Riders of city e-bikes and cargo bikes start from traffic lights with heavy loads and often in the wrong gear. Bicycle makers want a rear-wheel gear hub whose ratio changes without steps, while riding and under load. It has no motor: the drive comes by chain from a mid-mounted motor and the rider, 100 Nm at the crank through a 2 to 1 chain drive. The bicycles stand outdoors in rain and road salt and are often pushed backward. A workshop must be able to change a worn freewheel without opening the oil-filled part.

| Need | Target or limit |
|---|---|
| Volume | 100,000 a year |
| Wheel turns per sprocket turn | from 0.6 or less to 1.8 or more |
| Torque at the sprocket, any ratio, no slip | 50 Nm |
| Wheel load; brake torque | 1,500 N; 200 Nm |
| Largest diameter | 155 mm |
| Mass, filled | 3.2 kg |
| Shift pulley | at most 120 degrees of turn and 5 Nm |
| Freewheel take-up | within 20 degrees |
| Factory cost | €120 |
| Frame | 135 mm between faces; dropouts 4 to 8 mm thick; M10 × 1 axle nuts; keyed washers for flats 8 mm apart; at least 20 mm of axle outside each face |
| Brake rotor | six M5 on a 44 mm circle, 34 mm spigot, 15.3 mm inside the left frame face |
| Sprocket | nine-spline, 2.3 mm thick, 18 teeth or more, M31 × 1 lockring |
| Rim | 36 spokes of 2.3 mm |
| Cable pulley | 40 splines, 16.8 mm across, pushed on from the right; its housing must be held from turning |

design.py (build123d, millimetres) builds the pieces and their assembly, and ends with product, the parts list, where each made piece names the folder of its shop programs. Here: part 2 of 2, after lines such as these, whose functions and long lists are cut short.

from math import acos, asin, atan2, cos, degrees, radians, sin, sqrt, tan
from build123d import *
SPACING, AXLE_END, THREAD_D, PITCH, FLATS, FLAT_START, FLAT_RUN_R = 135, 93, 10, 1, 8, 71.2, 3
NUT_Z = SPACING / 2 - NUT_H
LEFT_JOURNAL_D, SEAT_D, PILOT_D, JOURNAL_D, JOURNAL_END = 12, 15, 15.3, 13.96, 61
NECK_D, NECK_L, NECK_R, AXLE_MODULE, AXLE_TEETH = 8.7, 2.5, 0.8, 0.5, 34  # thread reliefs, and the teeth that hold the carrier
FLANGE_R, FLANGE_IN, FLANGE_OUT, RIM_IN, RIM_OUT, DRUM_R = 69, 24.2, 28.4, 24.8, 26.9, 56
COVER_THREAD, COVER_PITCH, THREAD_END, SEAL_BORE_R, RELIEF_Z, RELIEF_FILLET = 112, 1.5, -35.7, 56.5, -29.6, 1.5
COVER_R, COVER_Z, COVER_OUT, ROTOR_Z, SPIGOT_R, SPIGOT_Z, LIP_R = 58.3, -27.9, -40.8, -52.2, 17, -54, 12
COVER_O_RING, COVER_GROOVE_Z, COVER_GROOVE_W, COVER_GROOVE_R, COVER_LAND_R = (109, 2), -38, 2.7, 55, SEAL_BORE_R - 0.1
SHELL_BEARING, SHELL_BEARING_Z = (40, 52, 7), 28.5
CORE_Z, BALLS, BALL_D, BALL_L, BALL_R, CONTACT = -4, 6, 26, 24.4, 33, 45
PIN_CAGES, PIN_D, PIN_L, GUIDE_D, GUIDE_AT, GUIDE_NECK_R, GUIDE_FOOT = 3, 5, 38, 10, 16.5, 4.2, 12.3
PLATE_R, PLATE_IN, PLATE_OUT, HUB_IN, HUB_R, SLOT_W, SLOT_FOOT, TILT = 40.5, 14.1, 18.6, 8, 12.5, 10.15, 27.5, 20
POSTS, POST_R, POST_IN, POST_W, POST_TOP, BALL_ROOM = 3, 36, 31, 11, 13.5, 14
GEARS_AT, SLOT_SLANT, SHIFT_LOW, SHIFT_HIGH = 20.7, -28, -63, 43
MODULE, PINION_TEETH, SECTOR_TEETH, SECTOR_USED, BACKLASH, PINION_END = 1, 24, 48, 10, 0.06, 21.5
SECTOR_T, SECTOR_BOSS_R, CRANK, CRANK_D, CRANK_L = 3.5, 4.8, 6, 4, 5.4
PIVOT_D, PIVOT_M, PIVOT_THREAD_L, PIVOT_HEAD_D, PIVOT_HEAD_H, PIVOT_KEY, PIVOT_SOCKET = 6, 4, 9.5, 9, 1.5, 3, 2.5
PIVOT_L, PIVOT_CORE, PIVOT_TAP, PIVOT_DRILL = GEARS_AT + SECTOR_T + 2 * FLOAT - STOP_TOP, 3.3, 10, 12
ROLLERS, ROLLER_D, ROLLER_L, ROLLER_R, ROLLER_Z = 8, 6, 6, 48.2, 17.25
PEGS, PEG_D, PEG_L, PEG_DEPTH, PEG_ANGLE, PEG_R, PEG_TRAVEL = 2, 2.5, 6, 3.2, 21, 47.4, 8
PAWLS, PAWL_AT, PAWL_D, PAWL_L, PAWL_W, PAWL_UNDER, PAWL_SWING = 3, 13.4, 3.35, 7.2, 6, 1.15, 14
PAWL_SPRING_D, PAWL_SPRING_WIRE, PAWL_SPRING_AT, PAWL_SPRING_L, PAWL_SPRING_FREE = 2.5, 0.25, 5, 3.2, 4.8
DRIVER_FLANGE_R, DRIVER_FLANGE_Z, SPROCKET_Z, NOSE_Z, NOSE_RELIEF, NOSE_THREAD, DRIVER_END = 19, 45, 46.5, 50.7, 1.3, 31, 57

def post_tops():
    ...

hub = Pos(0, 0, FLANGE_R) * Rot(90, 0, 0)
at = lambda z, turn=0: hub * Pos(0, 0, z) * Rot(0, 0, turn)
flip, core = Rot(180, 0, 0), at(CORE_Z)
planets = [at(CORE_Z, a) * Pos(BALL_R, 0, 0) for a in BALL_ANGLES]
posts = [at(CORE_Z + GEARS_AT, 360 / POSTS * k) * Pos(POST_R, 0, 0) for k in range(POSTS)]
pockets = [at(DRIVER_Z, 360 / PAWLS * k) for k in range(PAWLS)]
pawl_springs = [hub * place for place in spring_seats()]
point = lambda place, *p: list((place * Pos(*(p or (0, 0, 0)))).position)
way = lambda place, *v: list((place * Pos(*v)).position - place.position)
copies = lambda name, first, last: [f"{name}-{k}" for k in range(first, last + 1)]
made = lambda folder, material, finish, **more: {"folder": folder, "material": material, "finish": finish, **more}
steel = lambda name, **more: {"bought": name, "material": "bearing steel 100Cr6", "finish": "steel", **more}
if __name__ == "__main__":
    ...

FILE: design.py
    rubber = lambda name: {"bought": name, "material": "rubber NBR", "finish": "black rubber"}
    thread = lambda male, d, pitch, z0, z1: {"male": male, "d": d, "pitch": pitch, "from": [0, 0, z0], "to": [0, 0, z1]}
    bearing = lambda name, unit: {f"{name} bearing inner": unit, f"{name} bearing outer": unit}
    rings = lambda name: [f"{name} bearing inner-1", f"{name} bearing outer-1"]
    share = lambda name, k, count=2: copies(name, count * (k - 1) + 1, count * k)
    clamp_of = lambda k: [f"Traction ring-{k}", f"Roller cage-{k}", *share("Cam roller", k, ROLLERS),
                          *share("Spring pin", k, PEGS), *share("Preload spring", k, PEGS)]
    hinge = lambda name, on, moves, place, axis, **more: {
        "name": name, "type": "hinge", "on": on, "moves": moves, "at": point(place), "axis": axis, **more}
    RIGHT, LEFT = way(hub, 0, 0, 1), way(hub, 0, 0, -1)  # turning about LEFT is riding forward
    put = lambda names, side, travel=140: {"put": names, "from": side, "travel": travel}
    group = lambda name, side, *steps: [{"group": name, "steps": list(steps)}, put([f"@{name}"], side)]
    planet = lambda k: group(
        f"planet {k}", way(planets[k - 1], 1, 0, 0), put([f"Planet ball-{k}"], RIGHT),
        *[put([name], RIGHT, 30) for name in share("Planet needle cage", k, PIN_CAGES)],
        put([f"Planet axle-{k}"], RIGHT, 40), put([f"End guide-{2 * k - 1}"], RIGHT, 15), put([f"End guide-{2 * k}"], LEFT, 15))
    clamp = lambda k, cam, side: group(  # closed between its two rings, and held with the rollers at the ramps' deep ends while it goes in
        f"clamp {k}", LEFT, put([f"Traction ring-{k}"], side), put([f"Roller cage-{k}"], side, 15),
        put(share("Cam roller", k, ROLLERS), side, 15), put(share("Preload spring", k, PEGS), side, 15),
        *group(f"cam {k}", side, put([f"{cam} cam ring-1"], side), put(share("Spring pin", k, PEGS), [-v for v in side], 15)))
    each_ball, each_post, each_pawl = range(1, BALLS + 1), range(1, POSTS + 1), range(1, PAWLS + 1)
    CASE, HARD = "case-hardening steel 16MnCr5", "bearing steel 100Cr6"

    product = {
        "name": "Stepless ball-traction rear hub", "yearly": 100000, "stands": False, "part_of": "bicycle", "mounted": ["Axle-1"],
        "pieces": {
            "Axle": made("axle", "alloy steel 42CrMo4", "zinc steel", threads=[
                thread(True, THREAD_D, PITCH, AXLE_END, JOURNAL_END + NECK_L), thread(True, THREAD_D, PITCH, -AXLE_END, 1 - NUT_Z)]),
            "Shell": made("shell", "aluminium A380", "#3c3c3e paint", threads=[
                thread(False, COVER_THREAD, COVER_PITCH, THREAD_END, RELIEF_Z)]),
            "Cover": made("cover", "aluminium A380", "#3c3c3e paint", threads=[
                thread(True, COVER_THREAD, COVER_PITCH, COVER_Z, COVER_GROOVE_Z + COVER_GROOVE_W)]),
            "Carrier": made("carrier", "sintered steel", "steel", threads=[
                {"male": False, "d": PIVOT_M, "pitch": 0.7, "from": point(top), "to": point(top, 0, 0, -PIVOT_TAP)} for top in post_tops()]),
            "Stop plate": made("stop_plate", "spring steel", "steel"),
            "Shift plate": made("shift_plate", "sintered steel", "steel"),
            "Shift driver": made("shift_driver", CASE, "blackened steel"),
            "Sector gear": made("sector_gear", "sintered steel", "steel"),
            "Pivot pin": made("pivot_pin", "bolt steel 23MnB4", "steel", threads=[thread(True, PIVOT_M, 0.7, -PIVOT_THREAD_L, -0.7)]),
            "Idler": made("idler", HARD, "steel"),
            "Planet ball": made("planet_ball", HARD, "steel"),
            "Planet axle": made("planet_axle", HARD, "steel"),
            "End guide": made("end_guide", CASE, "steel"),
            "Traction ring": made("traction_ring", HARD, "steel"),
            "Roller cage": made("roller_cage", "PA6-GF30", "black plastic"),
            "Preload spring": made("preload_spring", "spring steel", "steel"),
            "Input cam ring": made("input_cam_ring", HARD, "steel"),
            "Output cam ring": made("output_cam_ring", CASE, "steel"),
            "Drive plate": made("drive_plate", "structural steel S355", "steel"),
            "Input sleeve": made("input_sleeve", CASE, "blackened steel"),
            "Freewheel driver": made("freewheel_driver", CASE, "blackened steel", threads=[
                thread(True, NOSE_THREAD, PITCH, DRIVER_END, NOSE_Z + NOSE_RELIEF)]),
            "Freewheel seal": made("freewheel_seal", "rubber NBR", "black rubber"),
            "Pawl": made("pawl", "sintered steel", "steel"),
            "Pawl spring": made("pawl_spring", "spring steel", "steel"),
            "Spacer": made("spacer", "cold-heading steel C10C", "zinc steel"),
            "Spline nut": made("spline_nut", "bolt steel 23MnB4", "zinc steel", threads=[
                thread(False, THREAD_D, PITCH, 0, SPACING / 2 - JOURNAL_END)]),
            "Shipping cap": made("shipping_cap", "PA6", "#3f7df0 plastic"),
            "Planet needle cage": steel("needle roller and cage K5x8x8", grams=1),
            "Driver needle cage": steel("needle roller and cage K20x24x10", grams=6.5),
            "Thrust needle cage": steel("needle thrust bearing AXK75100", grams=58),
            "Thrust washer": steel("thrust washer AS75100"),
            "Cam roller": steel("cylindrical roller 6x6"),
            "Shift bush": {"bought": "PTFE-lined wrapped bush ISO 3547 14x16x25", "material": "phosphor bronze", "finish": "bronze"},

            "Spring pin": {"bought": "spring pin ISO 8752 2.5x6", "material": "spring steel", "finish": "steel"},
            "Snap ring": {"bought": "lugless ring for a DIN 471 groove, shaft 17", "material": "stainless steel 420",
                          "finish": "steel", "flexible": True},
            "Circlip": {"bought": "circlip DIN 472 28x1.2", "material": "spring steel", "finish": "blackened steel", "flexible": True},
            **bearing("Idler", {"bought": "BEARING 6002"}),
            **bearing("Sleeve", steel("ball bearing 6804-2RS C3 20x32x7", grams=9)),
            **bearing("Left", steel("ball bearing 6001-2RS 12x28x8")),

            **bearing("Shell", steel("ball bearing 6808-2RS C3 40x52x7", grams=17)),
            "Nose bearing inner": steel("ball bearing 6803-2RS C3 17x26x5"),
            "Nose bearing outer": steel("ball bearing 6803-2RS C3 17x26x5", finish="blackened steel"),
            "Cover seal": rubber("shaft seal NBR 15x30x5"),
            "Sleeve seal": rubber("shaft seal NBR 20x28x4"),
            "Shell seal": rubber("shaft seal NBR 40x47x4"),
            "Cover O-ring": {"bought": "ORING 109x2"},
            "Shift O-ring": {"bought": "ORING 14x1.5"},
            "Locknut": {"bought": "ISO4035 M10x1"},  # class 05; the axle nuts jam it and the spline nut through the frame
        },
        # Needle cages run at the mean speed of their two races, and the idler also slides on its bearing
        # Under torque each traction ring winds up to 20 degrees on its cam ring, and its roller cage half as far
        "bodies": {
            "frame": ["Axle-1"],
            "shift driver": ["Shift driver-1", "Shift bush-1", "Shift O-ring-1", "Sleeve bearing inner-1", "Nose bearing inner-1",
                             "Snap ring-1", "Shipping cap-1"],
            "shift plate": ["Shift plate-1"],
            **{f"sector {k}": [f"Sector gear-{k}"] for k in each_post},
            **{f"planet {k}": [f"Planet axle-{k}", *share("End guide", k)] for k in each_ball},
            **{f"ball {k}": [f"Planet ball-{k}", *share("Planet needle cage", k, PIN_CAGES)] for k in each_ball},
            "idler": ["Idler-1", "Idler bearing outer-1"],
            "input": ["Input sleeve-1", "Drive plate-1", "Input cam ring-1", *clamp_of(1),
                      "Sleeve bearing outer-1", "Shell bearing inner-1", "Sleeve seal-1"],
            "shell": ["Shell-1", "Cover-1", "Output cam ring-1", *clamp_of(2), "Thrust needle cage-1", "Thrust washer-1", "Circlip-1",
                      "Shell bearing outer-1", "Left bearing outer-1", "Shell seal-1", "Cover seal-1", "Cover O-ring-1"],
            "driver": ["Freewheel driver-1", "Freewheel seal-1", "Nose bearing outer-1", "Driver needle cage-1", *copies("Pawl spring", 1, PAWLS)],
            **{f"pawl {k}": [f"Pawl-{k}"] for k in each_pawl},
        },
        "joins": [["Cover-1", "Shell-1", "glue"]] + [[a, b, "press"] for a, b in [  # locking compound on the thread, which braking tightens
            ("Carrier-1", "Axle-1"), ("Left bearing outer-1", "Cover-1"), ("Idler bearing inner-1", "Axle-1"),
            ("Shift bush-1", "Shift driver-1"), ("Sleeve bearing outer-1", "Input sleeve-1"),
            ("Shell bearing inner-1", "Input sleeve-1"), ("Shell bearing outer-1", "Shell-1"), ("Nose bearing outer-1", "Freewheel driver-1"),
            ("Cover seal-1", "Cover-1"), ("Sleeve seal-1", "Input sleeve-1"), ("Shell seal-1", "Shell-1"),
            ("Freewheel seal-1", "Freewheel driver-1"), ("Shipping cap-1", "Shift driver-1"),
            *[(name, f"Planet axle-{k}") for k in each_ball for name in share("End guide", k)],
            *[(name, f"{cam} cam ring-1") for k, cam in ((1, "Input"), (2, "Output")) for name in share("Spring pin", k, PEGS)]]],
        "joints": [
            # The bicycle's twist grip and two cables hold the setting against up to 2.7 Nm toward low gear
            hinge("shift", "frame", "shift driver", at(40), RIGHT, range=[SHIFT_LOW, SHIFT_HIGH], holds_by="hand"),
            *[hinge(f"sector {k}", "frame", f"sector {k}", posts[k - 1], RIGHT) for k in each_post],
            hinge("twist", "frame", "shift plate", at(CORE_Z + PLATE_OUT), RIGHT),
            *[hinge(f"tilt {k}", "frame", f"planet {k}", planets[k - 1], way(planets[k - 1], 0, 1, 0), range=[-TILT, TILT])
              for k in each_ball],
            hinge("pedal", "frame", "input", at(SHELL_BEARING_Z), LEFT),
            *[hinge(f"spin {k}", f"planet {k}", f"ball {k}", planets[k - 1], LEFT) for k in each_ball],
            hinge("idle", "frame", "idler", core, LEFT),
            hinge("wheel", "frame", "shell", hub, LEFT),
            # The pawls lock this hinge against forward pedalling, so "pedal" turns the input and the driver as one
            hinge("coast", "input", "driver", at(SPROCKET_Z), RIGHT),
            *[hinge(f"pawl {k}", "driver", f"pawl {k}", pockets[k - 1] * Pos(PAWL_AT, 0, 0), RIGHT, range=[-PAWL_SWING - 1, 1])
              for k in each_pawl],
        ],
        "stops": [{"joint": "shift", "at": end, "between": ["Shift plate-1", "Pivot pin-1"]} for end in (SHIFT_LOW, SHIFT_HIGH)],
        "couples": [
            *[{"follows": f"sector {k}", "drive": "shift", "ratio": -PINION_TEETH / SECTOR_TEETH, "between": [f"Sector gear-{k}", "Shift driver-1"]}
              for k in each_post],
            *[{"follows": f"spin {k}", "drive": "pedal", "friction": True, "between": [f"Planet ball-{k}", "Traction ring-1"]}
              for k in each_ball],
            {"follows": "wheel", "drive": "spin 1", "friction": True, "between": ["Traction ring-2", "Planet ball-1"]},
            {"follows": "idle", "drive": "spin 1", "friction": True, "between": ["Idler-1", "Planet ball-1"]},
        ],
        "loops": [{"type": "slot", "between": ["shift plate", "sector 1"], "at": point(posts[0], -CRANK, 0, -CRANK_L / 2),
                   "axis": RIGHT, "along": way(posts[0], 1, 0, 0)}],
        "followers": [
            # The plate only skews the axles, and the rolling balls steer them to the new tilt
            *[{"joint": f"tilt {k}", "between": [f"End guide-{2 * k - 1}", "Shift plate-1"], "pushed": True} for k in each_ball],
            *[{"joint": f"pawl {k}", "between": [f"Pawl-{k}", "Input sleeve-1"], "toward": 1} for k in each_pawl],
        ],
        "springs": [{"copy": f"Pawl spring-{k}", "from": ["driver", point(place)], "to": [f"pawl {k}", point(place, 0, 0, PAWL_SPRING_L)]}
                    for k, place in enumerate(pawl_springs, 1)],
        # The shell stands mouth up, and everything inside it is lowered in from that side
        "order": [
            put(["Shell-1"], LEFT), put(rings("Shell"), LEFT, 90),
            *group("sleeve", LEFT, put(["Input sleeve-1"], RIGHT), put(rings("Sleeve"), RIGHT, 25), put(["Sleeve seal-1"], LEFT, 20)),
            put(["Drive plate-1"], LEFT), put(["Thrust washer-1"], LEFT), put(["Thrust needle cage-1"], LEFT),
            *clamp(1, "Input", RIGHT),
            *group("core", LEFT, put(["Axle-1"], RIGHT), put(["Carrier-1"], LEFT),
                   *group("idler", RIGHT, put(["Idler-1"], RIGHT), put(rings("Idler"), RIGHT, 20)),
                   *[step for k in each_ball for step in planet(k)], put(["Stop plate-1"], RIGHT), put(["Shift plate-1"], RIGHT),
                   *group("shifter", RIGHT, put(["Shift driver-1"], RIGHT), put(["Shift O-ring-1"], LEFT, 45), put(["Shift bush-1"], LEFT, 45)),
                   put(copies("Sector gear", 1, POSTS), RIGHT), put(copies("Pivot pin", 1, POSTS), RIGHT)),
            *clamp(2, "Output", LEFT), put(["Shell seal-1"], RIGHT),  # the traction fluid goes in next, and is no piece
            *group("cover", LEFT, put(["Cover-1"], LEFT), put(rings("Left"), RIGHT, 30), put(["Circlip-1"], RIGHT, 30),
                   put(["Cover seal-1"], RIGHT, 30), put(["Cover O-ring-1"], RIGHT, 30)),
            put(["Spacer-1"], LEFT), put(["Locknut-1"], LEFT),
            *group("freewheel", RIGHT, put(["Freewheel driver-1"], RIGHT), put(["Driver needle cage-1"], RIGHT, 25),
                   put(rings("Nose"), RIGHT, 20), put(["Freewheel seal-1"], LEFT, 20),
                   *[put([f"Pawl spring-{k}"], way(pawl_springs[k - 1], 0, 0, 1), 15) for k in each_pawl], put(copies("Pawl", 1, PAWLS), LEFT, 15)),
            put(["Snap ring-1"], RIGHT), put(["Spline nut-1"], RIGHT), put(["Shipping cap-1"], RIGHT),
        ],
        "show": [{"move": move, "seconds": 1.5, "steady": True} for move in (
            {"pedal": 180}, {"pedal": 360, "shift": SHIFT_LOW}, {"pedal": 540, "shift": SHIFT_HIGH}, {"pedal": 720, "coast": 180})],
        "carries": [{"on": ["Shell-1"], "newtons": 1500}],  # the rear wheel's share of 250 kg
        "spec": {
            "size": [2 * FLANGE_R, 2 * AXLE_END, 2 * FLANGE_R], "grams": 2450, "mates": [["Axle-1", "M10x1"], ["Cover-1", "PCD 44"]],
            "loads": [{"joint": "pedal", "newton_metres": 50},  # 100 Nm at the crank, through a chain drive of 2 to 1
                      {"on": "Freewheel driver-1", "newtons": 1370, "way": [1, 0, 0], "at": point(at(SPROCKET_Z + 3.5))},  # chain on 18 teeth
                      {"joint": "shift", "newton_metres": 5}],
            "work": [{"drive": "shift", "by": "hand", "out": "tilt 1", "travel": 35}],
        },
    }
